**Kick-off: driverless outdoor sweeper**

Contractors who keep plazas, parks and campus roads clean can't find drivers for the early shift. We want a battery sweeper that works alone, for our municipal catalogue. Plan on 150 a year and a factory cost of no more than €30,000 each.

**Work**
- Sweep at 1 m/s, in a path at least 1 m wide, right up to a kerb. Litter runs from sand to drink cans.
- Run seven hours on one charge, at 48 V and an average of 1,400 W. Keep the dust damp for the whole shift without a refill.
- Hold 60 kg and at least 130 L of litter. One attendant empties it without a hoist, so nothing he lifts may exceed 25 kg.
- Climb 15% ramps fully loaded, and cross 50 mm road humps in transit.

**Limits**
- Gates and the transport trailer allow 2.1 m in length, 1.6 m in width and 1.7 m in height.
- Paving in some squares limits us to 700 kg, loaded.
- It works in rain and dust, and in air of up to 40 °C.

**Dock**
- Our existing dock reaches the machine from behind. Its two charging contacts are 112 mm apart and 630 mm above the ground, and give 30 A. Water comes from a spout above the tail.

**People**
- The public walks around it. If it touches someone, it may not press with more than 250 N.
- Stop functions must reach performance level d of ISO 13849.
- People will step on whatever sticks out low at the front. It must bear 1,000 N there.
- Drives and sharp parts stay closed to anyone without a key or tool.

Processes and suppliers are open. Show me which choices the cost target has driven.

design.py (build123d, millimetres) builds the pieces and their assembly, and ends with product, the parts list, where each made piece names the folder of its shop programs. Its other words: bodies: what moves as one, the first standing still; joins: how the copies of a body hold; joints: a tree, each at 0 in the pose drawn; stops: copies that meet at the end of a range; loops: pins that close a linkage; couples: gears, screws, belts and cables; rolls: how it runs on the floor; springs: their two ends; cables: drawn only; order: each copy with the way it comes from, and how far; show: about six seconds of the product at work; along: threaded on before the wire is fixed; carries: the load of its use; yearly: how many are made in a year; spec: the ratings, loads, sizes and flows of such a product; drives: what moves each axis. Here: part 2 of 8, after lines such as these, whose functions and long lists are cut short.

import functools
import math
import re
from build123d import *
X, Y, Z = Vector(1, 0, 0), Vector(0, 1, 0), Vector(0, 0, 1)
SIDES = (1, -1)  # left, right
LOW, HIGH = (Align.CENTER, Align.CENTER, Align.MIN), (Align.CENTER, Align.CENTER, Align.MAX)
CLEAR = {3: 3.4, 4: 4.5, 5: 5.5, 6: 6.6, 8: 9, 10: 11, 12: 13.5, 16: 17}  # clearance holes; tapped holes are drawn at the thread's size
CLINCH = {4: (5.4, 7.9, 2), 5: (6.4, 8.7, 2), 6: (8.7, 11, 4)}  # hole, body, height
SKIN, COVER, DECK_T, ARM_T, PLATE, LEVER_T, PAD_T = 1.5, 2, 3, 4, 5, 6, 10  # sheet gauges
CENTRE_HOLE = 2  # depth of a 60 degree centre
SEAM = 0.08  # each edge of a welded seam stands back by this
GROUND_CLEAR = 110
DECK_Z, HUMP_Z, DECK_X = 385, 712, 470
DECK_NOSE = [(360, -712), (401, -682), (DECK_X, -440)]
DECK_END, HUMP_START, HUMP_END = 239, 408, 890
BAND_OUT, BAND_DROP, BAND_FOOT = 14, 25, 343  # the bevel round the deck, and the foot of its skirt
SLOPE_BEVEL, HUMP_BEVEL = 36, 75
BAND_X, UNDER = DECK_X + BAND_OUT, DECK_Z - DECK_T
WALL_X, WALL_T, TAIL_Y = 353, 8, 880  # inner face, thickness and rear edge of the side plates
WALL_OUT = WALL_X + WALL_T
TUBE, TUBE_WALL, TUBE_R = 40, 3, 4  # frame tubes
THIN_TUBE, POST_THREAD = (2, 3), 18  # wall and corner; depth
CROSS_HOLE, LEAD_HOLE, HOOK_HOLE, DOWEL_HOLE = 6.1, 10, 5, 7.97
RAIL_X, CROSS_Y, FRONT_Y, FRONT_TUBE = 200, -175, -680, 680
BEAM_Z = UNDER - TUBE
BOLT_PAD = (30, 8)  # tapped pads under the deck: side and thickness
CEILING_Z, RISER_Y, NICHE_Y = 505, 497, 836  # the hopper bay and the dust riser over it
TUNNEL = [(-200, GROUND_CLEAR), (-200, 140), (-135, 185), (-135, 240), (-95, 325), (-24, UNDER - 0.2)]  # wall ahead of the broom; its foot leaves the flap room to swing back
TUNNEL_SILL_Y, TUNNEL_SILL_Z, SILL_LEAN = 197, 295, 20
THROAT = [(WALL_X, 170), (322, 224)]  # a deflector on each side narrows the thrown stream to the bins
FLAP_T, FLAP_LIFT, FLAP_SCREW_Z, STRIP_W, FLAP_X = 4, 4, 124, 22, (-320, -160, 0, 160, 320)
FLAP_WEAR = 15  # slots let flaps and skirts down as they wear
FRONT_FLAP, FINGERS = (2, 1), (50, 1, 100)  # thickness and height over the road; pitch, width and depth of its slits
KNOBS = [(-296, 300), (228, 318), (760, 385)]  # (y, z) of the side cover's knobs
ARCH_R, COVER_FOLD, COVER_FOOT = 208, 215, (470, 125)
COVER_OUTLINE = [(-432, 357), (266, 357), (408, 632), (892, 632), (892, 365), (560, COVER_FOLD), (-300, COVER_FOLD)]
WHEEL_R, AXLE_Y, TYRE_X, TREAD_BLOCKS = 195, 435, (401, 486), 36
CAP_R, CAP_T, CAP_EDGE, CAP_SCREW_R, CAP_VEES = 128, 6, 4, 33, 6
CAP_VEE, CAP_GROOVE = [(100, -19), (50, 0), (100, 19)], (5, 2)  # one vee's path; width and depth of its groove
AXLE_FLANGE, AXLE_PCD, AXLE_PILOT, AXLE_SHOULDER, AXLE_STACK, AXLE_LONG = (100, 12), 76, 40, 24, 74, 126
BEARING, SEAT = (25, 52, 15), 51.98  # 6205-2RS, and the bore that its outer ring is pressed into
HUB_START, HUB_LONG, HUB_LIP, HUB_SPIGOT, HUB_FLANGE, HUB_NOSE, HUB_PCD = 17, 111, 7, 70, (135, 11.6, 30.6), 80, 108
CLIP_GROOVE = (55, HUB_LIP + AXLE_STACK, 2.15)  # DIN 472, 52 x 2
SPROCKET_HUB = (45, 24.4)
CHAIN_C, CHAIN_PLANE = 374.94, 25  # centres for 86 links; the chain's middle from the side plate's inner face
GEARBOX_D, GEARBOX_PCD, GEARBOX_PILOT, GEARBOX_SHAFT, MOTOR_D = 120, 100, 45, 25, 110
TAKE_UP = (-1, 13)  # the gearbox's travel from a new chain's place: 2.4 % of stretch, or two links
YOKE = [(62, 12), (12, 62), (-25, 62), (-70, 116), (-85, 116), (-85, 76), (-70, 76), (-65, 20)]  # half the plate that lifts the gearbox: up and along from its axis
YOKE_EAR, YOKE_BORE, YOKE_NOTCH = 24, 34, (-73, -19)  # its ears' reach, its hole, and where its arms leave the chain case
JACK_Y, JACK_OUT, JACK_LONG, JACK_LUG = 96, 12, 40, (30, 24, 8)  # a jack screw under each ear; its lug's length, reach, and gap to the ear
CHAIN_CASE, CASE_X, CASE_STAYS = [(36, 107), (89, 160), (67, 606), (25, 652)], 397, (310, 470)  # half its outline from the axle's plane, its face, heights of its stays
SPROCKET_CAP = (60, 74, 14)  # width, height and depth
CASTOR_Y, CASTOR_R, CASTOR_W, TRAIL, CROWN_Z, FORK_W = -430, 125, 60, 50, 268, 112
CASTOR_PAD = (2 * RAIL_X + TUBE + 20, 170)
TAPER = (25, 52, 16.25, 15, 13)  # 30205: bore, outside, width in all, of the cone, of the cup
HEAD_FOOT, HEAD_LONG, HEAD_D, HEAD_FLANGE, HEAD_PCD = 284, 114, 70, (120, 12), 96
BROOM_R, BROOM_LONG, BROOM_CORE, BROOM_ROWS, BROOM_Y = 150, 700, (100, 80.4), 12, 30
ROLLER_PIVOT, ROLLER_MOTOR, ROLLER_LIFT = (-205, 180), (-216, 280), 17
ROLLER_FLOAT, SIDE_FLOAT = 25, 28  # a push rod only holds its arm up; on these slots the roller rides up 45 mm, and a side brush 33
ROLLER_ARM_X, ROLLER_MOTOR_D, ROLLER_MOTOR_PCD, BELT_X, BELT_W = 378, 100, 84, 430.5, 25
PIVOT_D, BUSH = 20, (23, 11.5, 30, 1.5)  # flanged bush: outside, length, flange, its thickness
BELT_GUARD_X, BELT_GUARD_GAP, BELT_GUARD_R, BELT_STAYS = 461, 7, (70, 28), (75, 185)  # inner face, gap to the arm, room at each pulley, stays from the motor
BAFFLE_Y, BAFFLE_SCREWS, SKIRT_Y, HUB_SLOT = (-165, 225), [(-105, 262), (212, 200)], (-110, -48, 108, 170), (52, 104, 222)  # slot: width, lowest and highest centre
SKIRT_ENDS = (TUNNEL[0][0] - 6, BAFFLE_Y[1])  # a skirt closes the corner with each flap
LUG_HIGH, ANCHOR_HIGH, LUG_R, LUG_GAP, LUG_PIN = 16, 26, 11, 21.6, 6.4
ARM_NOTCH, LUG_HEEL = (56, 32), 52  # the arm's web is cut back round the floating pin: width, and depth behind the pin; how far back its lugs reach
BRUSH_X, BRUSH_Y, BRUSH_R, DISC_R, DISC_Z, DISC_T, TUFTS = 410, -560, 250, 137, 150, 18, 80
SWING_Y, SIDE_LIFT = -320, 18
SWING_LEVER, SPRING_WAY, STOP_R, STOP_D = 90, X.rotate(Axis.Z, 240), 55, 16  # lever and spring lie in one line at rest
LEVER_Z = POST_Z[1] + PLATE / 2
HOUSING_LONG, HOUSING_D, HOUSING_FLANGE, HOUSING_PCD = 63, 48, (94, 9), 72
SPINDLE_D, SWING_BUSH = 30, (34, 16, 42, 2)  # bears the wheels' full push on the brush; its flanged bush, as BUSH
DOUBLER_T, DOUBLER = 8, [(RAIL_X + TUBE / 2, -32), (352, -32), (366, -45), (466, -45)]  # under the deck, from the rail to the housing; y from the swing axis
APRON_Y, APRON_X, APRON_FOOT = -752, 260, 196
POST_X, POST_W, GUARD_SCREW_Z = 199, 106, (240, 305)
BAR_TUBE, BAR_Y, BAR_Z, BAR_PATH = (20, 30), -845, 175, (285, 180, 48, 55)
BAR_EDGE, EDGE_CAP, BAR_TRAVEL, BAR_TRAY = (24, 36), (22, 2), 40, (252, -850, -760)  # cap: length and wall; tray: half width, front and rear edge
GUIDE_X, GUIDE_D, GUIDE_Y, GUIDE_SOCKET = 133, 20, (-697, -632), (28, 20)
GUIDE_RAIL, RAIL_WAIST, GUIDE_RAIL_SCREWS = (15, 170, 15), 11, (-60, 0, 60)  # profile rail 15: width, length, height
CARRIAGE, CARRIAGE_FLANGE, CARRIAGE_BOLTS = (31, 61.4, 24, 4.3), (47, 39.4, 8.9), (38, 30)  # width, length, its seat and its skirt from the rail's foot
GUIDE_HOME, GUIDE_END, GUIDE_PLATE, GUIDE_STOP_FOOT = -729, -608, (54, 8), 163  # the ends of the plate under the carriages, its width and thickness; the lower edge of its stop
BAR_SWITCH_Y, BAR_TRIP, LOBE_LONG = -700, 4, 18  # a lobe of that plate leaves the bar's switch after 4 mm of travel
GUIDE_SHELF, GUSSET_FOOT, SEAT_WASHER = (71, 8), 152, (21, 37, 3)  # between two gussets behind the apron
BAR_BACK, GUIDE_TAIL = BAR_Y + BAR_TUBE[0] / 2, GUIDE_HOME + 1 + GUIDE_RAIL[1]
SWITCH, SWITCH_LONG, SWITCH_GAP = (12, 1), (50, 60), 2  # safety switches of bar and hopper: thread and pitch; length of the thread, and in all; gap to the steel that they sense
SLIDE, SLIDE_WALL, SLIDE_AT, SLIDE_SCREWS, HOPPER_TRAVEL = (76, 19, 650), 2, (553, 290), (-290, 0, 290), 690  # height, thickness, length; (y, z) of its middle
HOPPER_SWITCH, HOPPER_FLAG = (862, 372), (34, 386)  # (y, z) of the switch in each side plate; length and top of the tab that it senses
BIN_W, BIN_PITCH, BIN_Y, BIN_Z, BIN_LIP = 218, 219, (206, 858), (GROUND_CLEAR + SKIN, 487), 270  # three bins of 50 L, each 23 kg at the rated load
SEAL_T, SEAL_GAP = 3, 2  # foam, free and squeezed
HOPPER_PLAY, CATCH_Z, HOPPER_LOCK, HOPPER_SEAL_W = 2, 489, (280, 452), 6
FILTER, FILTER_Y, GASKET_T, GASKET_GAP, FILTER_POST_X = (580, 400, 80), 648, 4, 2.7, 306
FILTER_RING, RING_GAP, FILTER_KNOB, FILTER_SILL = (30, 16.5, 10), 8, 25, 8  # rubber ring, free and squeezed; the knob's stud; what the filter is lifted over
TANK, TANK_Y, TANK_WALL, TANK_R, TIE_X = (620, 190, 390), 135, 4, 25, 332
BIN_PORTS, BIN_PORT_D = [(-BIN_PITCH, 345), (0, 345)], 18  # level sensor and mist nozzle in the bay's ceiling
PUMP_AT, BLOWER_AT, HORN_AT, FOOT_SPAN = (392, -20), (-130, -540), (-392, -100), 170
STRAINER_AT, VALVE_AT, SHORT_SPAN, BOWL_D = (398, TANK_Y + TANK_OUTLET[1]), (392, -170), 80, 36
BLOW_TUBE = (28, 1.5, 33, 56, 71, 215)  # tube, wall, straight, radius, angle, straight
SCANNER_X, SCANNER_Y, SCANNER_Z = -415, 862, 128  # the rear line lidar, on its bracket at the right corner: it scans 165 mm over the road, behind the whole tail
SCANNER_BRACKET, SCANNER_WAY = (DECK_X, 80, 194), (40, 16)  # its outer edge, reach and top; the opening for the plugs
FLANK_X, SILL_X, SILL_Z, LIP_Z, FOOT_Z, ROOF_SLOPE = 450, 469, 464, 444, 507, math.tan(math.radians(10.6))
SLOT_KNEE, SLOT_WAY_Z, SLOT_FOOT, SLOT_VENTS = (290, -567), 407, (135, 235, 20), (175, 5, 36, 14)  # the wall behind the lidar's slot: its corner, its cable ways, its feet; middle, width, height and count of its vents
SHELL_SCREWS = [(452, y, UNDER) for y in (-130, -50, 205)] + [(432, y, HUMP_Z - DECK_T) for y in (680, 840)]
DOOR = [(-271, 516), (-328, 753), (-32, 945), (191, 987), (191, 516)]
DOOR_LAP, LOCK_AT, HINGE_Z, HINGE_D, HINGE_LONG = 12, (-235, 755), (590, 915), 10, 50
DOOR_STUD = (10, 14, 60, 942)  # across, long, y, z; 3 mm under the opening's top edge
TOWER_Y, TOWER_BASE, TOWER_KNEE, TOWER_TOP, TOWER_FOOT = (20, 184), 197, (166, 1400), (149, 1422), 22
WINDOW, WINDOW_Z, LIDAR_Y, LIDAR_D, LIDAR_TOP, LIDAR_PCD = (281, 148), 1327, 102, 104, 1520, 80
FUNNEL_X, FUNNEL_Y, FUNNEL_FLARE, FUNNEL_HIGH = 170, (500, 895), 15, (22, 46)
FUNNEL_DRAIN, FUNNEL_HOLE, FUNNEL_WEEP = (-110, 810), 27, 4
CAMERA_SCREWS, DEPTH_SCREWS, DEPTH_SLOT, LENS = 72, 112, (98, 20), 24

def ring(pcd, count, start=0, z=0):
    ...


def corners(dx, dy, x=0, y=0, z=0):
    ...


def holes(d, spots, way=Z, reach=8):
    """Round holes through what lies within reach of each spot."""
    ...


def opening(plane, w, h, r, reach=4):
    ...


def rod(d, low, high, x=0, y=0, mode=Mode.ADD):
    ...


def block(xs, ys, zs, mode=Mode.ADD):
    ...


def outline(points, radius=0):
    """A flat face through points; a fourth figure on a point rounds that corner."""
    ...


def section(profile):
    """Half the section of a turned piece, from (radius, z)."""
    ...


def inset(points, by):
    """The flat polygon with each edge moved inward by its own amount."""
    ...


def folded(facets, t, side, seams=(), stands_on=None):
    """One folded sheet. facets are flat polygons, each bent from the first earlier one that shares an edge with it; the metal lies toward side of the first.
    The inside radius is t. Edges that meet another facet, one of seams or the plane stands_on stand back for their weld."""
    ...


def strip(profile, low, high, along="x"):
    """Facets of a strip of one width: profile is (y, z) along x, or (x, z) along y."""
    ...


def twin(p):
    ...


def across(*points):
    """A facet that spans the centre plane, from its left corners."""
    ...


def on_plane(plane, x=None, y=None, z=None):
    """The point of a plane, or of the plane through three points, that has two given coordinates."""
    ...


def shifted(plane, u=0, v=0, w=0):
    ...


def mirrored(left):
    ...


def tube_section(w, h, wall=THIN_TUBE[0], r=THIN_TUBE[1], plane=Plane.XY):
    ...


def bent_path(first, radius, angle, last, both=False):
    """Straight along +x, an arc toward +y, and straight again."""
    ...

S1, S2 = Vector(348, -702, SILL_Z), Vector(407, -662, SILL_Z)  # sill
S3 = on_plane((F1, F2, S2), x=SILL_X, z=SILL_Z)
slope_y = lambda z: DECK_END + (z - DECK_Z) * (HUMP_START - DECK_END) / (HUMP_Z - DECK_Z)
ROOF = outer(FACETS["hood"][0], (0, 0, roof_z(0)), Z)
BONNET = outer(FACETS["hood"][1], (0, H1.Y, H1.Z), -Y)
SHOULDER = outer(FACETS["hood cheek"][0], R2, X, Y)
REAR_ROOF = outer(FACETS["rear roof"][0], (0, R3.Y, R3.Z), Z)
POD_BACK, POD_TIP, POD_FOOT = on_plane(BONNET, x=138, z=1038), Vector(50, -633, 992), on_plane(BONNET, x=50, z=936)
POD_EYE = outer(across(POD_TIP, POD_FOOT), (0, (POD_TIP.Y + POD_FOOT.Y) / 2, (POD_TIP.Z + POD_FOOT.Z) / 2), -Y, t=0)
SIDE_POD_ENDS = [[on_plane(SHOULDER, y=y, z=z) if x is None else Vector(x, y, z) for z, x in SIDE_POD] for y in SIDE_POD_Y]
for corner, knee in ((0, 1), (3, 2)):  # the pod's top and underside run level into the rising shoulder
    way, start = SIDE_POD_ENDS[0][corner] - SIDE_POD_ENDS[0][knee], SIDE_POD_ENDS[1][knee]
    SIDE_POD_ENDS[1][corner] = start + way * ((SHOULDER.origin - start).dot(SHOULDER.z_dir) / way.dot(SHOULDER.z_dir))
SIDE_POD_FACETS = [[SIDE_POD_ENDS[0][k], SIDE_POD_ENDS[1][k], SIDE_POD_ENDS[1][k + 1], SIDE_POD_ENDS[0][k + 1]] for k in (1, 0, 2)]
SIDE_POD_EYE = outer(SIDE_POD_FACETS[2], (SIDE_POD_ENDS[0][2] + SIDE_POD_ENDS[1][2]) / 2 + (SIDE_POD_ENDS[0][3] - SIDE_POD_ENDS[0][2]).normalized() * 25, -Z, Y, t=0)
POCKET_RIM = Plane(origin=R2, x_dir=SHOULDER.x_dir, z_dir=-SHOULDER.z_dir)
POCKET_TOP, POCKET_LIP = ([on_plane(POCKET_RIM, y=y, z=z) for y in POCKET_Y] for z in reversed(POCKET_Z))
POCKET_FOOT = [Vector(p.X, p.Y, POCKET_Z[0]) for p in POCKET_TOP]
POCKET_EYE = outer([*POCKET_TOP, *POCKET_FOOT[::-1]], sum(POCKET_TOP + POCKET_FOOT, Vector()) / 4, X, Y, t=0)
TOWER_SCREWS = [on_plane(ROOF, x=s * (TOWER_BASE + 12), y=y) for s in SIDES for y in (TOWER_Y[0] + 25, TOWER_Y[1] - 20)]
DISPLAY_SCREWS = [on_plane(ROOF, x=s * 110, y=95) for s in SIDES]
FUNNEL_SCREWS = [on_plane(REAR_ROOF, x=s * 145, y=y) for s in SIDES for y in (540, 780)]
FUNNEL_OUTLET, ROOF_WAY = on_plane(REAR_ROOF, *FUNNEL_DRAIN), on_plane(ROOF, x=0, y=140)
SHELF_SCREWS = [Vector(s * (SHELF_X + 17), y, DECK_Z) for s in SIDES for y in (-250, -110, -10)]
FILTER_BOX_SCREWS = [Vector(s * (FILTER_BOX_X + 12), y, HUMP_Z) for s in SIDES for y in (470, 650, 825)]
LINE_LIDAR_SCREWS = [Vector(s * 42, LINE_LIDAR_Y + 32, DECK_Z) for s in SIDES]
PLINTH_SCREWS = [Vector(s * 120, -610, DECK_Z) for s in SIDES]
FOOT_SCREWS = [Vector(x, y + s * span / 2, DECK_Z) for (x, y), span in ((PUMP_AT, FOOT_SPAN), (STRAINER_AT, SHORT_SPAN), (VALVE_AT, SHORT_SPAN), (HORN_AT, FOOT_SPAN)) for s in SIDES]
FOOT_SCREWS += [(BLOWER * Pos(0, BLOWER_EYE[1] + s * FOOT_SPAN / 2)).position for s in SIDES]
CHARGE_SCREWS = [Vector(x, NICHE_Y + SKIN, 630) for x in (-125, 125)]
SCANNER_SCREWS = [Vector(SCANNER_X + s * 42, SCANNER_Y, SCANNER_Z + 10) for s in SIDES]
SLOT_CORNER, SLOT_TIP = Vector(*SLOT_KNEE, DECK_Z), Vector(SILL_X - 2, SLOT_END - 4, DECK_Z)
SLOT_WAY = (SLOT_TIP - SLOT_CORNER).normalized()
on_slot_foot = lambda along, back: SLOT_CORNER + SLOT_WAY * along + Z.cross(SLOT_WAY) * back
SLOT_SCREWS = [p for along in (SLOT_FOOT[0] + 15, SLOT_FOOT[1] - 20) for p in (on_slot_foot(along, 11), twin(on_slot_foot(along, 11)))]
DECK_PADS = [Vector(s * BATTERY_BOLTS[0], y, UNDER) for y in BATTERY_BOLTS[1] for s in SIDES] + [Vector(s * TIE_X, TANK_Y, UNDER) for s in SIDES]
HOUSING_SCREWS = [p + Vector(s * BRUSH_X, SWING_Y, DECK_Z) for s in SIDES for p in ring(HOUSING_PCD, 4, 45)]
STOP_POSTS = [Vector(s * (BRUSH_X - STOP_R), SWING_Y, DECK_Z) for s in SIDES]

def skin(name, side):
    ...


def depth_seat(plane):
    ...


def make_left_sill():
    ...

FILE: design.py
def make_right_sill():
    return mirrored(make_left_sill())


def door_outline(x, lap=0):
    return inset([Vector(x, y, z) for y, z in DOOR], lap)


@functools.cache
def make_left_flank():
    with BuildPart() as flank:
        add(skin("flank", X))
        extrude(outline(door_outline(FLANK_X, DOOR_LAP), 10), amount=3, both=True, mode=Mode.SUBTRACT)
    return flank.part


def make_right_flank():
    return mirrored(make_left_flank())


@functools.cache
def make_left_rear_flank():
    with BuildPart() as flank:
        add(skin("rear flank", X))
        holes(CLINCH[6][0], SHELL_SCREWS[3:])
    return flank.part


def make_right_rear_flank():
    return mirrored(make_left_rear_flank())


def lock_hole(plane):
    """19 mm cam lock: a round hole with two flats."""
    with BuildSketch(plane) as hole:
        Circle(9.6)
        Rectangle(20, 16.2, mode=Mode.INTERSECT)
    extrude(hole.sketch, amount=4, both=True, mode=Mode.SUBTRACT)


LOCK_WAY = (Vector(0, *DOOR[2]) - Vector(0, *DOOR[1])).normalized().rotate(Axis.X, 90)  # the cam points at the door's slanted edge


def make_door():
    with BuildPart() as door:
        extrude(outline(door_outline(0), 5), amount=COVER, dir=X)
        lock_hole(Plane(origin=(0, *LOCK_AT), x_dir=LOCK_WAY, z_dir=X))
    return door.part


def make_door_seal():
    with BuildPart() as seal:
        extrude(outline(door_outline(0, 2), 5), amount=SEAL_T, dir=X)
        extrude(outline(door_outline(0, DOOR_LAP), 10), amount=3, both=True, mode=Mode.SUBTRACT)
    return seal.part


def make_door_stud():  # keeps a shut door from being lifted off its pins
    with BuildPart() as stud:
        rod(DOOR_STUD[0], 0, DOOR_STUD[1])
    return stud.part


def make_hinge_pad():  # lifts the hinge's fixed half level with the door
    with BuildPart() as pad:
        with BuildSketch():
            RectangleRounded(12, HINGE_LONG / 2 - 1, 1.5)
        extrude(amount=DECK_T)
    return pad.part


def make_nose_pod():
    with BuildPart() as pod:
        sides = [[POD_BACK, POD_TIP, POD_FOOT], [twin(p) for p in (POD_BACK, POD_TIP, POD_FOOT)]]
        add(folded([across(POD_BACK, POD_TIP), across(POD_TIP, POD_FOOT), *sides], SKIN, -Z, stands_on=BONNET))
        holes(LENS + 0.4, [POD_EYE.origin], POD_EYE.z_dir, 3)
    return pod.part


@functools.cache
def make_left_pod():
    with BuildPart() as pod:
        add(folded(SIDE_POD_FACETS + SIDE_POD_ENDS, SKIN, -X, stands_on=SHOULDER))
        depth_seat(SIDE_POD_EYE)
    return pod.part


def make_right_pod():
    return mirrored(make_left_pod())


@functools.cache
def make_left_pocket():
    with BuildPart() as pocket:
        ends = [[POCKET_TOP[k], POCKET_FOOT[k], POCKET_LIP[k]] for k in (0, 1)]
        add(folded([[*POCKET_TOP, *POCKET_FOOT[::-1]], [*POCKET_FOOT, *POCKET_LIP[::-1]], *ends], SKIN, -X, stands_on=POCKET_RIM))
        holes(LENS + 0.4, [POCKET_EYE.origin], POCKET_EYE.z_dir, 3)
    return pocket.part


def make_right_pocket():
    return mirrored(make_left_pocket())


def tower_profile(y):
    """The left half of the tower's outside at y, from its foot's edge to its top."""
    foot, first = shifted(ROOF, w=SKIN), on_plane(shifted(ROOF, w=SKIN), x=TOWER_BASE, y=TOWER_Y[0])
    knee, z = Vector(TOWER_KNEE[0], y, TOWER_KNEE[1]), on_plane(foot, x=0, y=y).Z
    base = on_plane((first, knee + Y, knee), y=y, z=z)
    return [Vector(TOWER_BASE + TOWER_FOOT, y, z), base, knee, Vector(TOWER_TOP[0], y, TOWER_TOP[1])]


def make_tower():
    front, back = (tower_profile(y) for y in TOWER_Y)
    left = [[front[k], back[k], back[k + 1], front[k + 1]] for k in (2, 1, 0)]
    with BuildPart() as tower:
        add(folded([across(front[3], back[3]), *left, *[[twin(p) for p in f] for f in left]], SKIN, -Z))
        holes(CLEAR[5], TOWER_SCREWS, ROOF.z_dir, 3)
        holes(CLEAR[5], [p + Vector(0, LIDAR_Y, TOWER_TOP[1]) for p in ring(LIDAR_PCD, 4, 45)])
        holes(48, [(0, LIDAR_Y, TOWER_TOP[1])])  # the lidar's plug
    return tower.part


def tower_end(y):
    return outline(inset(across(*tower_profile(y)[1:]), [SKIN + SEAM] * 5 + [-SKIN + 0.4]), 2)


def make_tower_front():
    with BuildPart() as front:
        extrude(tower_end(TOWER_Y[0]), amount=SKIN, dir=Y)
        opening(Plane(origin=(0, TOWER_Y[0], WINDOW_Z), x_dir=X, z_dir=-Y), *WINDOW, 5)
    return front.part


def make_tower_back():
    with BuildPart() as back:
        extrude(tower_end(TOWER_Y[1]), amount=SKIN, dir=-Y)
    return back.part


def make_window():
    with BuildPart() as window:
        with BuildSketch():
            RectangleRounded(WINDOW[0] + 16, WINDOW[1] + 16, 6)
        extrude(amount=DECK_T)
    return window.part


DISPLAY, DISPLAY_Y = (272, 140, 14), TOWER_Y[0] + 24  # LED matrix and the face of its stand
DISPLAY_BOLTS = [Vector(p.X, DISPLAY_Y, WINDOW_Z + p.Y) for p in corners(220, 100)]


def make_display_stand():
    with BuildPart() as stand:
        heel, toe = (on_plane(ROOF, x=0, y=y) for y in (DISPLAY_Y, 112))
        add(folded(strip([(DISPLAY_Y, WINDOW_Z + 62), (heel.Y, heel.Z), (toe.Y, toe.Z)], -130, 130), COVER, Y))
        holes(CLEAR[4], DISPLAY_BOLTS, Y)
        holes(CLEAR[5], DISPLAY_SCREWS, ROOF.z_dir)
        opening(Plane(origin=(0, DISPLAY_Y, WINDOW_Z), x_dir=X, z_dir=-Y), 150, 70, 10)
    return stand.part


def make_funnel():
    """The tray that catches the dock's water."""
    floor = [on_plane(REAR_ROOF, x=FUNNEL_X, y=y) for y in FUNNEL_Y]
    rim = [p + (X + REAR_ROOF.y_dir * way) * (FUNNEL_FLARE * high / FUNNEL_HIGH[1]) + REAR_ROOF.z_dir * high for p, way, high in zip(floor, (-1, 1), FUNNEL_HIGH)]
    side = [*floor, *rim[::-1]]
    with BuildPart() as funnel:
        add(folded([across(*floor), side, [twin(p) for p in side], across(floor[0], rim[0]), across(floor[1], rim[1])], SKIN, Z))
        holes(CLEAR[5], FUNNEL_SCREWS, REAR_ROOF.z_dir, 3)
        holes(FUNNEL_HOLE, [FUNNEL_OUTLET], REAR_ROOF.z_dir, 3)
        holes(FUNNEL_WEEP, [on_plane(REAR_ROOF, x=FUNNEL_DRAIN[0], y=FUNNEL_Y[1] - 8)], REAR_ROOF.z_dir, 3)  # the last puddle drips off behind the tail
    return funnel.part


# ---------------------------------------------------------------- chassis
def band(z, out=0):
    """The deck's left edge, front to rear."""
    edge = [Vector(x, y, z) for x, y in (*DECK_NOSE, (DECK_X, DECK_END))]
    return inset(across(*edge), [-out] * 3 + [0] + [-out] * 4)[:4]


def bevel_foot():
    """The lower edge of the bevel along deck, slope and hump."""
    edge = [Vector(BAND_X, y, z) for y, z in ((DECK_NOSE[2][1], DECK_Z), (DECK_END, DECK_Z), (HUMP_START, HUMP_Z), (HUMP_END, HUMP_Z), (HUMP_END, 0))]
    return inset(edge, [BAND_DROP, SLOPE_BEVEL, HUMP_BEVEL, 0, 0])[1:4]


BEVEL = bevel_foot()
SIDE_BEVEL = [band(DECK_Z)[2], band(DECK_Z)[3], BEVEL[0], band(DECK_Z - BAND_DROP, BAND_OUT)[2]]
SLOPE_FACET = [Vector(DECK_X, DECK_END, DECK_Z), Vector(DECK_X, HUMP_START, HUMP_Z), BEVEL[1], BEVEL[0]]
HUMP_FACET = [Vector(DECK_X, HUMP_START, HUMP_Z), Vector(DECK_X, HUMP_END, HUMP_Z), BEVEL[2], BEVEL[1]]
SLOPE_TOP = [Vector(WALL_OUT + SEAM, DECK_END, DECK_Z), Vector(WALL_OUT + SEAM, HUMP_START, HUMP_Z), SLOPE_FACET[1], SLOPE_FACET[0]]
HUMP_TOP = across(*HUMP_FACET[:2])
BODYWORK = [f for facet in (SIDE_BEVEL, SLOPE_FACET, HUMP_FACET, SLOPE_TOP) for f in (facet, [twin(p) for p in facet])] + [HUMP_TOP, across(*band(DECK_Z))]
DECK_EDGE, KNEE, HEM = band(DECK_Z), band(DECK_Z - BAND_DROP, BAND_OUT), band(BAND_FOOT, BAND_OUT)
right = lambda facets: [[(-tuple(p)[0], *tuple(p)[1:]) for p in f] for f in facets]
round_nose = lambda a, b: [across(a[0], b[0]), *(left := [[a[k], a[k + 1], b[k + 1], b[k]] for k in (0, 1)]), *right(left)]
NOSE_BEVELS, NOSE_SKIRTS = round_nose(DECK_EDGE, KNEE), round_nose(KNEE, HEM)
KNOB_EARS = [p for y, z in KNOBS[1::-1] for p in ((BAND_X, y + 16, BAND_FOOT), (BAND_X, y + 16, z - 15, 8), (BAND_X, y - 16, z - 15, 8), (BAND_X, y - 16, BAND_FOOT))]
SIDE_SKIRTS = [[KNEE[2], BEVEL[0], (BAND_X, BEVEL[0].Y - 6, BAND_FOOT), *KNOB_EARS, HEM[2]]]
SIDE_SKIRTS += right(SIDE_SKIRTS)
SMALL_WAY, LARGE_WAY = 16, 28  # holes for grommets
BRUSH_WAY, HOSE_WAY, ROLLER_WAY, EDGE_WAY = (412, -246, LARGE_WAY), (385, -645, SMALL_WAY), (258, -450, SMALL_WAY), (70, -630, SMALL_WAY)  # x, y and size
SPILL_WAY = (-400, 205, LARGE_WAY)
DECK_WAYS = [(s * x, y, d) for x, y, d in (BRUSH_WAY, HOSE_WAY, ROLLER_WAY) for s in SIDES] + [EDGE_WAY, SPILL_WAY]
HUMP_WAY, NICHE_WAY, SHAKER_WAY = (400, 780, LARGE_WAY), (858, 670, LARGE_WAY), (-250, 500, SMALL_WAY)
SLOT_HOSE_X = 270
HOSE_BOW, HOSE_BOW_Z = (330, -630), (360, 338)  # under the deck each nozzle's hose hangs in a loose bow, its slack for the arm's swing and drop
SLOT_WAYS = [(0, LARGE_WAY), (EDGE_WAY[0], SMALL_WAY), *((s * SLOT_HOSE_X, SMALL_WAY) for s in SIDES)]  # x and size


def make_front_bevel():
    with BuildPart() as bevel:
        add(folded(NOSE_BEVELS, DECK_T, Y, BODYWORK + NOSE_SKIRTS))
    return bevel.part


def make_front_band():
    with BuildPart() as skirt:
        add(folded(NOSE_SKIRTS, DECK_T, Y, [*NOSE_BEVELS, *SIDE_SKIRTS]))
    return skirt.part


def make_deck():
    with BuildPart() as deck:
        add(folded([across(*DECK_EDGE), SIDE_BEVEL, *right([SIDE_BEVEL]), *SIDE_SKIRTS], DECK_T, -Z, BODYWORK + NOSE_BEVELS + NOSE_SKIRTS))
        holes(HEAD_D + 2, [(0, CASTOR_Y, DECK_Z)])
        for s in SIDES:
            holes(HOUSING_D + 0.4, [(s * BRUSH_X, SWING_Y, DECK_Z)])
            holes(CLEAR[6], [(s * x, y, z) for x, y, z in SHELL_SCREWS[:3]])
            holes(CLEAR[8], [(s * BAND_X, y, z) for y, z in KNOBS[:2]], X)
        holes(STOP_D + 0.3, STOP_POSTS)
        holes(CLEAR[8], DECK_PADS + HOUSING_SCREWS)
        holes(CLINCH[6][0], SHELF_SCREWS)
        holes(CLINCH[5][0], PLINTH_SCREWS + FOOT_SCREWS + SLOT_SCREWS)
        holes(CLINCH[4][0], LINE_LIDAR_SCREWS)
        holes(BLOW_TUBE[0] + 0.2, [(*BLOWER_AT, DECK_Z)])
        holes(BOWL_D + 2, [(*STRAINER_AT, DECK_Z)])
        for x, y, d in DECK_WAYS:
            holes(d, [(x, y, DECK_Z)])
    return deck.part


@functools.cache
def make_left_arch():
    with BuildPart() as arch:
        add(folded([SLOPE_TOP, SLOPE_FACET], DECK_T, Y, BODYWORK))
    return arch.part


def make_right_arch():
    return mirrored(make_left_arch())


def make_hump():
    with BuildPart() as hump:
        add(folded([HUMP_TOP, HUMP_FACET, [twin(p) for p in HUMP_FACET]], DECK_T, -Z, BODYWORK))
        opening(Plane(origin=(0, (RISER_Y + NICHE_Y) / 2, HUMP_Z)), FILTER[0] - 40, NICHE_Y - RISER_Y - 16, 10)  # dusty air rises to the filter
        holes(CLEAR[6], [(s * x, y, z) for x, y, z in SHELL_SCREWS[3:] for s in SIDES])
        holes(CLINCH[6][0], FILTER_BOX_SCREWS)
        holes(HUMP_WAY[2], [(s * HUMP_WAY[0], HUMP_WAY[1], HUMP_Z) for s in SIDES])
    return hump.part


def make_arch_back():
    top, foot = HUMP_Z - DECK_T - SEAM, COVER_OUTLINE[4][1]
    with BuildPart() as back:
        extrude(outline([(WALL_OUT + SEAM, 0, foot), (BAND_X - 4, 0, foot, 6), (BAND_X - 4, 0, BEVEL[2].Z), (DECK_X - 3.5, 0, top), (WALL_OUT + SEAM, 0, top)]), amount=COVER / 2, both=True)
    return back.part


def make_slot_wall():
    """Shuts the machine bay off from the lidar's slot. The shell's air leaves by its vents, which no finger passes."""
    high, (start, end, wide), (middle, vent_w, vent_h, count) = Z * (LIP_Z - DECK_Z), SLOT_FOOT, SLOT_VENTS
    left = [[SLOT_CORNER, SLOT_TIP, SLOT_TIP + high, SLOT_CORNER + high], [on_slot_foot(*p) for p in ((start, 0), (end, 0), (end, wide), (start, wide))]]
    with BuildPart() as wall:
        add(folded([across(SLOT_CORNER, SLOT_CORNER + high), *left, *right(left)], SKIN, Y))
        holes(CLEAR[5], SLOT_SCREWS)
        for x, d in SLOT_WAYS:
            holes(d, [(x, SLOT_KNEE[1], SLOT_WAY_Z)], Y)
        with BuildSketch(Plane(origin=(0, SLOT_KNEE[1], (DECK_Z + LIP_Z) / 2), x_dir=X, z_dir=Y)):
            with GridLocations(2 * middle, 0, 2, 1):
                with GridLocations(2 * vent_w, 0, count, 1):
                    SlotOverall(vent_h, vent_w, rotation=90)
        extrude(amount=SKIN, mode=Mode.SUBTRACT)
    return wall.part


def make_slot_roof():  # from the wall out to the sill's lip
    tip = SLOT_CORNER + SLOT_WAY * ((SILL_X - SLOT_KNEE[0]) / SLOT_WAY.X)
    edge = across(*(Vector(p.X, p.Y, LIP_Z) for p in (S1, S2, S3, tip, SLOT_CORNER)))
    with BuildPart() as roof:
        extrude(outline(inset(edge, [2] * 3 + [-SKIN] * 3 + [2] * 4), 1), amount=SKIN, dir=Z)
        holes(10, [(p.X, p.Y, LIP_Z) for p in LINE_LIDAR_SCREWS])  # a key reaches the lidar's screws
    return roof.part


GEARBOX_Z = WHEEL_R + CHAIN_C


def take_up(width, spots):
    """Upright slots in a side plate or chain case, for what moves with the gearbox; spots are from its axis."""
    with BuildSketch(Plane.YZ) as slots:
        with Locations(*[(AXLE_Y + p.X, GEARBOX_Z + sum(TAKE_UP) / 2 + p.Y) for p in spots]):
            SlotCenterToCenter(TAKE_UP[1] - TAKE_UP[0], width, rotation=90)
    extrude(slots.sketch, amount=WALL_T, both=True, mode=Mode.SUBTRACT)

def make_side_plate():
    """One plate serves both sides."""
    top, notch, nose, bay = HUMP_Z - DECK_T, ROLLER_MOTOR[1] - ROLLER_MOTOR_D / 2 - 17, ROLLER_PIVOT[0] - 28, -144
    edge = [(nose, GROUND_CLEAR, 12), (TAIL_Y, GROUND_CLEAR, 0), (TAIL_Y, top, 0), (HUMP_START + 1, top, 0), (DECK_END + 1, UNDER, 0), (CROSS_Y - 28, UNDER, 0),
            (CROSS_Y - 28, BEAM_Z - 2, 3), (bay, BEAM_Z - 2, 12), (bay, notch, 12), (nose, notch, 12)]
    with BuildPart() as plate:
        extrude(outline([(0, *p) for p in edge]), amount=WALL_T, dir=X)
        holes(2 * BROOM_R + 14, [(0, BROOM_Y, BROOM_R)], X)  # the broom comes out sideways
        holes(AXLE_PILOT, [(0, AXLE_Y, WHEEL_R)], X)
        holes(CLEAR[8], [(0, AXLE_Y + p.X, WHEEL_R + p.Y) for p in ring(AXLE_PCD, 4, 45)], X)
        take_up(GEARBOX_PILOT + 0.6, [Vector()])
        take_up(CLEAR[8], ring(GEARBOX_PCD, 4))  # two screws beside the chain, one above it and one between its runs
        holes(BUSH[0], [(0, *ROLLER_PIVOT)], X)
        holes(6, [(0, *p) for p in BAFFLE_SCREWS] + [(0, SLIDE_AT[0] + along, SLIDE_AT[1]) for along in SLIDE_SCREWS], X)
        holes(NICHE_WAY[2], [(0, *NICHE_WAY[:2])], X)  # the lead from the tail niche
        holes(SWITCH[0], [(0, *HOPPER_SWITCH)], X)
    return plate.part


def make_chain_case():
    """Its face is x = 0, and a half turn makes it the right one. A key reaches the gearbox's screws through its slots."""
    face = [Vector(0, AXLE_Y + s * y, z) for s in SIDES for y, z in CHAIN_CASE[::s]]
    deep = X * (WALL_OUT + 0.5 - CASE_X)
    with BuildPart() as case:
        add(folded([face, *([a, b, b + deep, a + deep] for a, b in zip(face, face[1:] + face[:1]))], SKIN, -X))
        holes(HUB_FLANGE[0] + 3, [(0, AXLE_Y, WHEEL_R)], X)
        holes(CLEAR[8], [(0, AXLE_Y, z) for z in CASE_STAYS], X)
        take_up(SPROCKET_HUB[0] + 3, [Vector()])
        take_up(8, ring(GEARBOX_PCD, 4))
        block((deep.X, WALL_OUT + ARM_T + 0.5 - CASE_X), (AXLE_Y - JACK_Y, AXLE_Y + JACK_Y), [GEARBOX_Z + z for z in YOKE_NOTCH], Mode.SUBTRACT)
    return case.part


def make_gearbox_yoke():
    """Lies under the gearbox's four screws and spreads their load. Its ears stand on two jack screws outside the chain case, which lift the gearbox and carry the chain's pull."""
    ear = lambda s: [(x, s * y, z) for (x, y), z in ((YOKE[4], 0), (YOKE[5], 0), (YOKE[5], YOKE_EAR), (YOKE[4], YOKE_EAR))]
    face = [(x, s * y, 0, 0 if x == YOKE[4][0] else 4) for s in SIDES for x, y in YOKE[::s]]
    with BuildPart() as yoke:
        add(folded([face, *(ear(s) for s in SIDES)], ARM_T, Z))
        holes(YOKE_BORE, [(0, 0)])
        holes(CLEAR[8], ring(GEARBOX_PCD, 4))
    return yoke.part


def make_jack_lug():
    half, reach = JACK_LUG[0] / 2, JACK_LUG[1]
    with BuildPart() as lug:
        extrude(outline([(-half, 0, 0), (half, 0, 0), (half, reach, 0, 8), (-half, reach, 0, 8)]), amount=PAD_T, dir=Z)
        holes(8, [(0, JACK_OUT)], reach=PAD_T)
    return lug.part


def make_sprocket_cap():
    """It stands on the chain case, over the drive sprocket's hub."""
    wide, high, deep = SPROCKET_CAP
    face = [Vector(deep, AXLE_Y + a * wide / 2, GEARBOX_Z + sum(TAKE_UP) / 2 + b * high / 2) for a, b in ((-1, -1), (1, -1), (1, 1), (-1, 1))]
    with BuildPart() as cap:
        add(folded([face, *([a, b, b - X * deep, a - X * deep] for a, b in zip(face, face[1:] + face[:1]))], SKIN, -X))
    return cap.part


def make_case_stay():
    return spacer_post(16, CASE_X - SKIN - WALL_OUT)


def frame_tube(long):
    with BuildPart() as tube:
        extrude(tube_section(TUBE, TUBE, TUBE_WALL, TUBE_R), amount=long / 2, both=True)
    return tube.part


def make_cross_tube():
    return frame_tube(2 * WALL_X)


def make_front_tube():
    return frame_tube(FRONT_TUBE)


def make_rail():
    return frame_tube(CROSS_Y - FRONT_Y - TUBE)


def make_tank_foot():  # makes room for the outlet in the tank's floor
    return frame_tube(TANK[1])


def make_doubler():
    """Carries a side brush's housing and a bolt of the battery; drawn for the left side and turned over for the right."""
    with BuildPart() as plate:
        extrude(outline([(x, SWING_Y + y, 0) for x, y in DOUBLER] + [(x, SWING_Y - DOUBLER[-1][1], 0) for x, _ in (DOUBLER[-1], DOUBLER[0])], 3), amount=DOUBLER_T / 2, both=True)
        holes(SWING_BUSH[2] + 2, [(BRUSH_X, SWING_Y)])
        holes(STOP_D + 0.3, [(BRUSH_X - STOP_R, SWING_Y)])
        holes(8, [(p.X, p.Y) for p in HOUSING_SCREWS[:4] + DECK_PADS[:1]])
    return plate.part


def make_bolt_pad():  # takes a bolt of the battery, a tie rod of the tank, or a knob
    side, t = BOLT_PAD
    with BuildPart() as pad:
        with BuildSketch():
            RectangleRounded(side, side, 8)
        extrude(amount=t)
        holes(8, [(0, 0)], reach=t)
    return pad.part


def make_castor_pad():
    with BuildPart() as pad:
        with BuildSketch():
            RectangleRounded(*CASTOR_PAD, 6)
            Circle(HEAD_D / 2 + 0.2, mode=Mode.SUBTRACT)
        extrude(amount=PAD_T)
        holes(10, ring(HEAD_PCD, 4, 45), reach=PAD_T)
    return pad.part


def make_tunnel_wall():
    with BuildPart() as wall:
        add(folded(strip(TUNNEL, -WALL_X + SEAM, WALL_X - SEAM), COVER, Y))
        holes(CLINCH[6][0], [(x, TUNNEL[0][0], FLAP_SCREW_Z) for x in FLAP_X], Y)
    return wall.part


def make_tunnel_sill():  # litter flies over it, and its top leans back over the bins' lips
    with BuildPart() as sill:
        add(folded(strip([(TUNNEL_SILL_Y, GROUND_CLEAR), (TUNNEL_SILL_Y, TUNNEL_SILL_Z - SILL_LEAN), (TUNNEL_SILL_Y + SILL_LEAN, TUNNEL_SILL_Z)], -WALL_X + SEAM, WALL_X - SEAM), PLATE, Y))
        holes(5, [(x, TUNNEL_SILL_Y, FLAP_SCREW_Z) for x in FLAP_X], Y)
    return sill.part


THROAT_RUN = Vector(*THROAT[1]) - Vector(*THROAT[0])


def make_deflector():  # hangs from the deck
    with BuildPart() as plate:
        with BuildSketch():
            Rectangle(round(THROAT_RUN.length), UNDER - TUNNEL_SILL_Z - 1, align=(Align.MIN, Align.MAX))
        extrude(amount=DECK_T / 2, both=True)
    return plate.part


def make_bay_ceiling():
    profile = [(DECK_END + 0.5, UNDER), (slope_y(CEILING_Z) + 2, CEILING_Z + SKIN), (RISER_Y, CEILING_Z + SKIN), (RISER_Y, HUMP_Z - DECK_T - SEAM)]
    with BuildPart() as ceiling:
        add(folded(strip(profile, -WALL_X + SEAM, WALL_X - SEAM), SKIN, Y))
        holes(BIN_PORT_D + 0.4, [(*p, CEILING_Z) for p in BIN_PORTS])
    return ceiling.part


def make_tail_panel():
    """The niche for the charge contacts; its lip takes the hopper's seal outside and the locks' cams inside."""
    profile = [(NICHE_Y, HUMP_Z - DECK_T - SEAM), (NICHE_Y, CEILING_Z), (TAIL_Y - SKIN, CEILING_Z), (TAIL_Y - SKIN, CATCH_Z)]
    with BuildPart() as panel:
        add(folded(strip(profile, -WALL_X + SEAM, WALL_X - SEAM), SKIN, Y))
        holes(CLINCH[5][0], CHARGE_SCREWS, Y)
    return panel.part


def make_scanner_bracket():
    """Holds the rear lidar beside the hopper's way; its floor and roof take the knocks."""
    (out, reach, top), root, clear = SCANNER_BRACKET, -WALL_OUT - SEAM, -WALL_OUT - 7
    plan = [(root, SCANNER_Y, 0), (-out, SCANNER_Y, 0), (-out, SCANNER_Y + reach, 20), (clear, SCANNER_Y + reach, 8), (clear, TAIL_Y + 2, 0), (root, TAIL_Y - 4, 0)]
    flanges = [[(x, y, z, r) for x, y, r in plan] for z in (GROUND_CLEAR, top)]
    with BuildPart() as bracket:
        add(folded([*strip([(SCANNER_Y, GROUND_CLEAR), (SCANNER_Y, top)], -out, root), *flanges], ARM_T, Y))
        holes(CLINCH[5][0], SCANNER_SCREWS, Y)
        opening(Plane(origin=(SCANNER_X, SCANNER_Y, SCANNER_Z + 13), x_dir=X, z_dir=Y), *SCANNER_WAY, 6)
    return bracket.part


def make_dust_strip():  # closes the gap beside the hopper against the fan's draught
    with BuildPart() as flat:
        with BuildSketch():
            Rectangle(SLIDE[1] - HOPPER_PLAY, TAIL_Y - BIN_Y[0])
        extrude(amount=DECK_T)
    return flat.part


def make_apron():
    with BuildPart() as apron:
        add(folded(strip([(FRONT_Y + TUBE / 2, BEAM_Z), (APRON_Y, BEAM_Z), (APRON_Y, APRON_FOOT)], -APRON_X, APRON_X), ARM_T, -Z))
        holes(CLEAR[8], [(s * POST_X, APRON_Y, z) for s in SIDES for z in GUARD_SCREW_Z], Y)
    return apron.part


GUIDE_PLATE_Z = BAR_Z + GUIDE_D / 2
GUIDE_SEAT_Z, BAR_SWITCH_Z = GUIDE_PLATE_Z + GUIDE_PLATE[1] + CARRIAGE[2], GUIDE_PLATE_Z + GUIDE_PLATE[1] / 2
GUIDE_MIDDLE = GUIDE_TAIL - GUIDE_RAIL[1] / 2
GUIDE_BOLTS, CARRIAGE_SCREWS = [Vector(0, GUIDE_MIDDLE + y) for y in GUIDE_RAIL_SCREWS], [p for y in GUIDE_Y for p in corners(*CARRIAGE_BOLTS, 0, y)]


def make_apron_gusset():  # carries the guard and the bar's guides into the front tube, and its toe stops the bar's tray
    front, back, top, stop = APRON_Y + ARM_T, FRONT_Y + TUBE / 2 - 2, BEAM_Z - ARM_T, BAR_TRAY[2] + BAR_TRAVEL
    edge = [(front, top - 8, 0), (front, APRON_FOOT, 0), (stop, APRON_FOOT, 4), (stop, GUSSET_FOOT, 2), (stop + 25, GUSSET_FOOT, 4), (stop + 65, APRON_FOOT - 4, 8), (GUIDE_TAIL, GUIDE_SEAT_Z - 4, 3),
            (GUIDE_TAIL, GUIDE_SEAT_Z + 16, 8), (back, top - 10, 4), (back, top, 0), (front + 8, top, 0)]
    with BuildPart() as gusset:
        extrude(outline([(0, *p) for p in edge]), amount=PLATE / 2, both=True)
        holes(SWITCH[0], [(0, BAR_SWITCH_Y, BAR_SWITCH_Z)], X)
    return gusset.part


def make_guide_shelf():
    with BuildPart() as shelf:
        block((-GUIDE_SHELF[0] / 2, GUIDE_SHELF[0] / 2), (APRON_Y + ARM_T, GUIDE_TAIL), (0, GUIDE_SHELF[1]))
        holes(CLEAR[5], GUIDE_BOLTS, reach=GUIDE_SHELF[1])
    return shelf.part


def make_guide_stop():
    """The spring bears on its front and the guide plate on its back; the rod goes into its fork from below."""
    with BuildPart() as stop:
        block((-GUIDE_SHELF[0] / 2, GUIDE_SHELF[0] / 2), (GUIDE_HOME - LEVER_T, GUIDE_HOME), (GUIDE_STOP_FOOT, GUIDE_SEAT_Z))
        with BuildSketch(Plane(origin=(0, GUIDE_HOME, GUIDE_STOP_FOOT), x_dir=X, z_dir=-Y)):
            SlotCenterToCenter(2 * (BAR_Z - GUIDE_STOP_FOOT), GUIDE_D + 2, rotation=90)
        extrude(amount=LEVER_T, mode=Mode.SUBTRACT)
    return stop.part


def sleeve(d, bore, long, edge=0.5):
    return [(bore / 2 + edge, 0), (d / 2 - edge, 0), (d / 2, edge), (d / 2, long - edge), (d / 2 - edge, long), (bore / 2 + edge, long), (bore / 2, long - edge), (bore / 2, edge)]


def turned(profile):
    with BuildPart() as piece:
        revolve(section(profile), axis=Axis.Z)
    return piece.part


STOP_POST_PROFILE = [(0, 0), (STOP_D / 2 - 1, 0), (STOP_D / 2, 1), (STOP_D / 2, 24.5), (STOP_D / 2 - 0.5, 25), (0, 25)]


def make_stop_post():  # ends the brush's swing
    return turned(STOP_POST_PROFILE)


def make_spring_anchor():  # hangs from the deck; the hook's hole is the origin
    low, top, heel = -DECK_T / 2, UNDER - LEVER_Z, -28
    tongue = [(32, heel, low), (32, heel + 14, low), (7, -4, low), (7, 6, low, 4), (-7, 6, low, 4), (-7, -4, low), (-32, heel + 14, low), (-32, heel, low)]
    with BuildPart() as anchor:
        add(folded([tongue, *strip([(heel, low), (heel, top)], -32, 32)], DECK_T, Z))
        holes(HOOK_HOLE, [(0, 0)])
    return anchor.part


def make_filter_stop():
    with BuildPart() as stop:
        with BuildSketch(Plane.XZ):
            Rectangle(FILTER[0] / 2, FILTER_SILL, align=(Align.CENTER, Align.MIN))
        extrude(amount=DECK_T / 2, both=True)
    return stop.part


def spacer_post(d, long, thread=POST_THREAD):
    """Welded on at its foot, and tapped M8."""
    with BuildPart() as post:
        rod(d, 0, long)
        rod(8, long - thread, long, mode=Mode.SUBTRACT)
        rod(6.8, long - thread - 2.5, long, mode=Mode.SUBTRACT)
    return post.part


def make_cover_stay():
    return spacer_post(20, BAND_X - WALL_OUT)


def make_belt_stay():
    return spacer_post(16, BELT_GUARD_X - ROLLER_ARM_X - LEVER_T)


def eye_lug(high):
    """A pair holds an eye of a push rod."""
    with BuildPart() as lug:
        with BuildSketch():
            Rectangle(2 * LUG_R, high, align=(Align.CENTER, Align.MIN))
            with Locations((0, high)):
                Circle(LUG_R)
                Circle(LUG_PIN / 2, mode=Mode.SUBTRACT)
        extrude(amount=ARM_T / 2, both=True)
    return lug.part


def make_rod_lug():
    return eye_lug(LUG_HIGH)


def make_anchor_lug():
    return eye_lug(ANCHOR_HIGH)


def make_arm_lug():
    """Its heel stands on the arm's web. The arm hangs on the pin at the top of the slot, and rides up when the road lifts the brush."""
    with BuildPart() as lug:
        with BuildSketch():
            with Locations((0, LUG_HIGH - SIDE_FLOAT / 2)):
                SlotCenterToCenter(SIDE_FLOAT, 2 * LUG_R, rotation=90)
            Polygon((0, 0), (LUG_HEEL, 0), (LUG_HEEL, 4), (LUG_R - 3, LUG_HIGH + 4), (0, LUG_HIGH + 4), align=None)
            with Locations((0, LUG_HIGH - SIDE_FLOAT / 2)):
                SlotCenterToCenter(SIDE_FLOAT, LUG_PIN, rotation=90, mode=Mode.SUBTRACT)
        extrude(amount=ARM_T / 2, both=True)
    return lug.part


def make_blow_tube():  # the air blast for the kerb
    d, wall, *path = BLOW_TUBE
    with BuildPart() as tube:
        with BuildSketch(Plane.YZ):
            Circle(d / 2)
            Circle(d / 2 - wall, mode=Mode.SUBTRACT)
        sweep(path=bent_path(*path)[0])
    return tube.part


@functools.cache
def make_left_side_cover():
    upper = [Vector(BAND_X, y, z) for y, z in COVER_OUTLINE]
    lower = [upper[-1], Vector(BAND_X, AXLE_Y - ARCH_R - 8, COVER_FOLD), Vector(COVER_FOOT[0], AXLE_Y - ARCH_R - 20, COVER_FOOT[1]), Vector(COVER_FOOT[0], upper[-1].Y + 10, COVER_FOOT[1])]
    with BuildPart() as cover:
        add(folded([[(*p, 8 if 0 <= k < 5 else 0) for k, p in enumerate(upper)], [(*p, 8 * (k > 1)) for k, p in enumerate(lower)]], COVER, X))
        holes(2 * ARCH_R, [(BAND_X, AXLE_Y, WHEEL_R)], X, 4)
        holes(CLEAR[8], [(BAND_X, y, z) for y, z in KNOBS], X)
    return cover.part


def make_right_side_cover():
    return mirrored(make_left_side_cover())


def clamp_strip(long, spots):
    with BuildPart() as flat:
        with BuildSketch():
            RectangleRounded(long, STRIP_W, 3)
        extrude(amount=DECK_T)
        holes(CLEAR[6], [(x, 0) for x in spots])
    return flat.part


def rubber_strip(long, spots, t, lift, middle=0):
    """Drawn from the line of its screws, in whose slots it is let down as it wears."""
    with BuildSketch() as shape:
        with Locations((middle, lift - FLAP_SCREW_Z)):
            RectangleRounded(long, FLAP_SCREW_Z - lift + FLAP_WEAR + STRIP_W / 2, 3, align=(Align.CENTER, Align.MIN))
        with Locations(*[(x, FLAP_WEAR / 2) for x in spots]):
            SlotCenterToCenter(FLAP_WEAR, CLEAR[6], rotation=90, mode=Mode.SUBTRACT)
    extrude(shape.sketch, amount=t)


SKIRT_SPOTS = [y - BROOM_Y for y in SKIRT_Y]
SKIRT_STRIP = (SKIRT_SPOTS[2] - STRIP_W / 2, BAFFLE_Y[1] - BROOM_Y)  # from half its width before its first screw to the baffle's end


def make_flap():  # behind the broom
    with BuildPart() as flap:
        rubber_strip(BROOM_LONG, FLAP_X, FLAP_T, FLAP_LIFT)
    return flap.part


def make_front_flap():  # hangs just over the road and stops what the broom flicks forward; its light fingers swing back over litter
    (t, lift), (pitch, wide, deep) = FRONT_FLAP, FINGERS
    with BuildPart() as flap:
        rubber_strip(BROOM_LONG, FLAP_X, t, lift)
        with BuildSketch():
            with Locations((0, lift - FLAP_SCREW_Z)):
                with GridLocations(pitch, 0, BROOM_LONG // pitch - 1, 1):
                    SlotOverall(2 * deep, wide, rotation=90)
        extrude(amount=t, mode=Mode.SUBTRACT)
    return flap.part


def make_flap_strip():
    return clamp_strip(BROOM_LONG - 20, FLAP_X)


def make_skirt():
    with BuildPart() as skirt:
        rubber_strip(SKIRT_ENDS[1] - SKIRT_ENDS[0], SKIRT_SPOTS, FLAP_T, FLAP_LIFT, sum(SKIRT_ENDS) / 2 - BROOM_Y)
        with BuildSketch():  # clears the roller's hub
            with Locations((0, sum(HUB_SLOT[1:]) / 2 - FLAP_SCREW_Z)):
                SlotCenterToCenter(HUB_SLOT[2] - HUB_SLOT[1], HUB_SLOT[0], rotation=90)
        extrude(amount=FLAP_T, mode=Mode.SUBTRACT)
    return skirt.part


def make_skirt_strip():
    return clamp_strip(SKIRT_STRIP[1] - SKIRT_STRIP[0], [u - sum(SKIRT_STRIP) / 2 for u in SKIRT_SPOTS[2:]])


def make_baffle():  # closes the broom's opening in a side plate, and comes off with its skirt
    a, b = BAFFLE_Y
    with BuildPart() as baffle:
        extrude(outline([(0, a, GROUND_CLEAR), (0, b, GROUND_CLEAR), (0, b, 230), (0, b - 70, 322), (0, a + 70, 322), (0, a + 25, 270), (0, a + 25, 200), (0, a, 190)], 6), amount=COVER, dir=X)
        with BuildSketch(Plane.YZ):
            with Locations((BROOM_Y, HUB_SLOT[2] / 2)):
                SlotCenterToCenter(HUB_SLOT[2], HUB_SLOT[0], rotation=90)
        extrude(amount=COVER, mode=Mode.SUBTRACT)
        holes(CLEAR[6], [(0, *p) for p in BAFFLE_SCREWS], X)
        holes(CLINCH[6][0], [(0, y, FLAP_SCREW_Z) for y in SKIRT_Y], X)
    return baffle.part


# ---------------------------------------------------------------- wheel hubs and castor
AXLE_SEAT_END = AXLE_SHOULDER + AXLE_STACK - 0.5
AXLE_PROFILE = [(0, -AXLE_FLANGE[1]), (AXLE_FLANGE[0] / 2 - 1, -AXLE_FLANGE[1]), (AXLE_FLANGE[0] / 2, 1 - AXLE_FLANGE[1]), (AXLE_FLANGE[0] / 2, 0), (AXLE_PILOT / 2 - 0.1, 0),
                (AXLE_PILOT / 2 - 0.1, WALL_T), (16, WALL_T + 4), (16, AXLE_SHOULDER), (BEARING[0] / 2, AXLE_SHOULDER), (BEARING[0] / 2, AXLE_SEAT_END - 1), (BEARING[0] / 2 - 1, AXLE_SEAT_END),
                (8, AXLE_SEAT_END), (8, AXLE_LONG - 1.5), (6.5, AXLE_LONG), (0, AXLE_LONG)]
AXLE_RELIEF = (13, AXLE_SEAT_END, 3)


def groove(floor, start, wide, out):
    revolve(section([(floor / 2, start), (out / 2, start), (out / 2, start + wide), (floor / 2, start + wide)]), axis=Axis.Z, mode=Mode.SUBTRACT)


def centre_hole(z):
    with Locations((0, 0, z)):
        Cone(0, CENTRE_HOLE * math.tan(math.radians(30)), CENTRE_HOLE, align=HIGH, mode=Mode.SUBTRACT)


def make_stub_axle():
    """Carries a wheel, or is the castor's king pin: 25 mm bearing seats, M16 nut."""
    with BuildPart() as axle:
        revolve(section(AXLE_PROFILE), axis=Axis.Z)
        groove(*AXLE_RELIEF, 20)
        centre_hole(AXLE_LONG)
        holes(8, ring(AXLE_PCD, 4, 45), reach=AXLE_FLANGE[1])
    return axle.part


HUB_PROFILE = [(22, 0), (HUB_SPIGOT / 2 - 1, 0), (HUB_SPIGOT / 2 - 0.05, 1), (HUB_SPIGOT / 2 - 0.05, HUB_FLANGE[1]), (HUB_FLANGE[0] / 2, HUB_FLANGE[1]), (HUB_FLANGE[0] / 2, HUB_FLANGE[2] - 1),
               (HUB_FLANGE[0] / 2 - 1, HUB_FLANGE[2]), (HUB_NOSE / 2, HUB_FLANGE[2]), (HUB_NOSE / 2, HUB_LONG - 1), (HUB_NOSE / 2 - 1, HUB_LONG), (SEAT / 2 + 1, HUB_LONG),
               (SEAT / 2, HUB_LONG - 1), (SEAT / 2, HUB_LIP), (22, HUB_LIP)]


def make_wheel_hub():
    with BuildPart() as hub:
        revolve(section(HUB_PROFILE), axis=Axis.Z)
        groove(*CLIP_GROOVE, 40)
        holes(12, ring(HUB_PCD, 4), reach=HUB_FLANGE[2])
        holes(8, ring(HUB_PCD, 4, 45), reach=HUB_FLANGE[2])
        holes(5, ring(2 * CAP_SCREW_R, 2, 0, HUB_LONG), reach=12)
    return hub.part


SPACER_PROFILE = sleeve(32, BEARING[0] + 0.2, AXLE_STACK - 2 * BEARING[2])


def make_bearing_spacer():
    return turned(SPACER_PROFILE)


def cap_vees():
    return [[Vector(*p).rotate(Axis.Z, 30 + 360 * k / CAP_VEES) for p in CAP_VEE] for k in range(CAP_VEES)]


def make_wheel_cap():
    with BuildPart() as cap:
        rod(2 * CAP_R, 0, CAP_T)
        fillet(cap.edges().group_by(Axis.Z)[-1], CAP_EDGE)
        with BuildSketch(Plane.XY.offset(CAP_T)):
            for a, b, c in cap_vees():
                for end in (a, c):
                    SlotCenterPoint(tuple((b + end) / 2)[:2], tuple(end)[:2], CAP_GROOVE[0])
        extrude(amount=-CAP_GROOVE[1], mode=Mode.SUBTRACT)
        holes(CLEAR[5], ring(2 * CAP_SCREW_R, 2))
    return cap.part


HEAD_SEATS = (CROWN_Z + AXLE_SHOULDER + TAPER[2] - HEAD_FOOT, CROWN_Z + AXLE_SHOULDER + AXLE_STACK - TAPER[2] - HEAD_FOOT)
HEAD_FACE = BEAM_Z - PAD_T - HEAD_FOOT
HEAD_PROFILE = [(SEAT / 2 + 0.5, 0), (HEAD_D / 2 - 1, 0), (HEAD_D / 2, 1), (HEAD_D / 2, HEAD_FACE - HEAD_FLANGE[1]), (HEAD_FLANGE[0] / 2, HEAD_FACE - HEAD_FLANGE[1]), (HEAD_FLANGE[0] / 2, HEAD_FACE),
                (HEAD_D / 2, HEAD_FACE), (HEAD_D / 2, HEAD_LONG - 1), (HEAD_D / 2 - 1, HEAD_LONG), (SEAT / 2 + 1, HEAD_LONG), (SEAT / 2, HEAD_LONG - 1), (SEAT / 2, HEAD_SEATS[1]),
                (23, HEAD_SEATS[1]), (23, HEAD_SEATS[0]), (SEAT / 2, HEAD_SEATS[0]), (SEAT / 2, 0.5)]


def make_castor_head():
    with BuildPart() as head:
        revolve(section(HEAD_PROFILE), axis=Axis.Z)
        holes(CLEAR[10], ring(HEAD_PCD, 4, 45, HEAD_FACE), reach=HEAD_FLANGE[1])
    return head.part
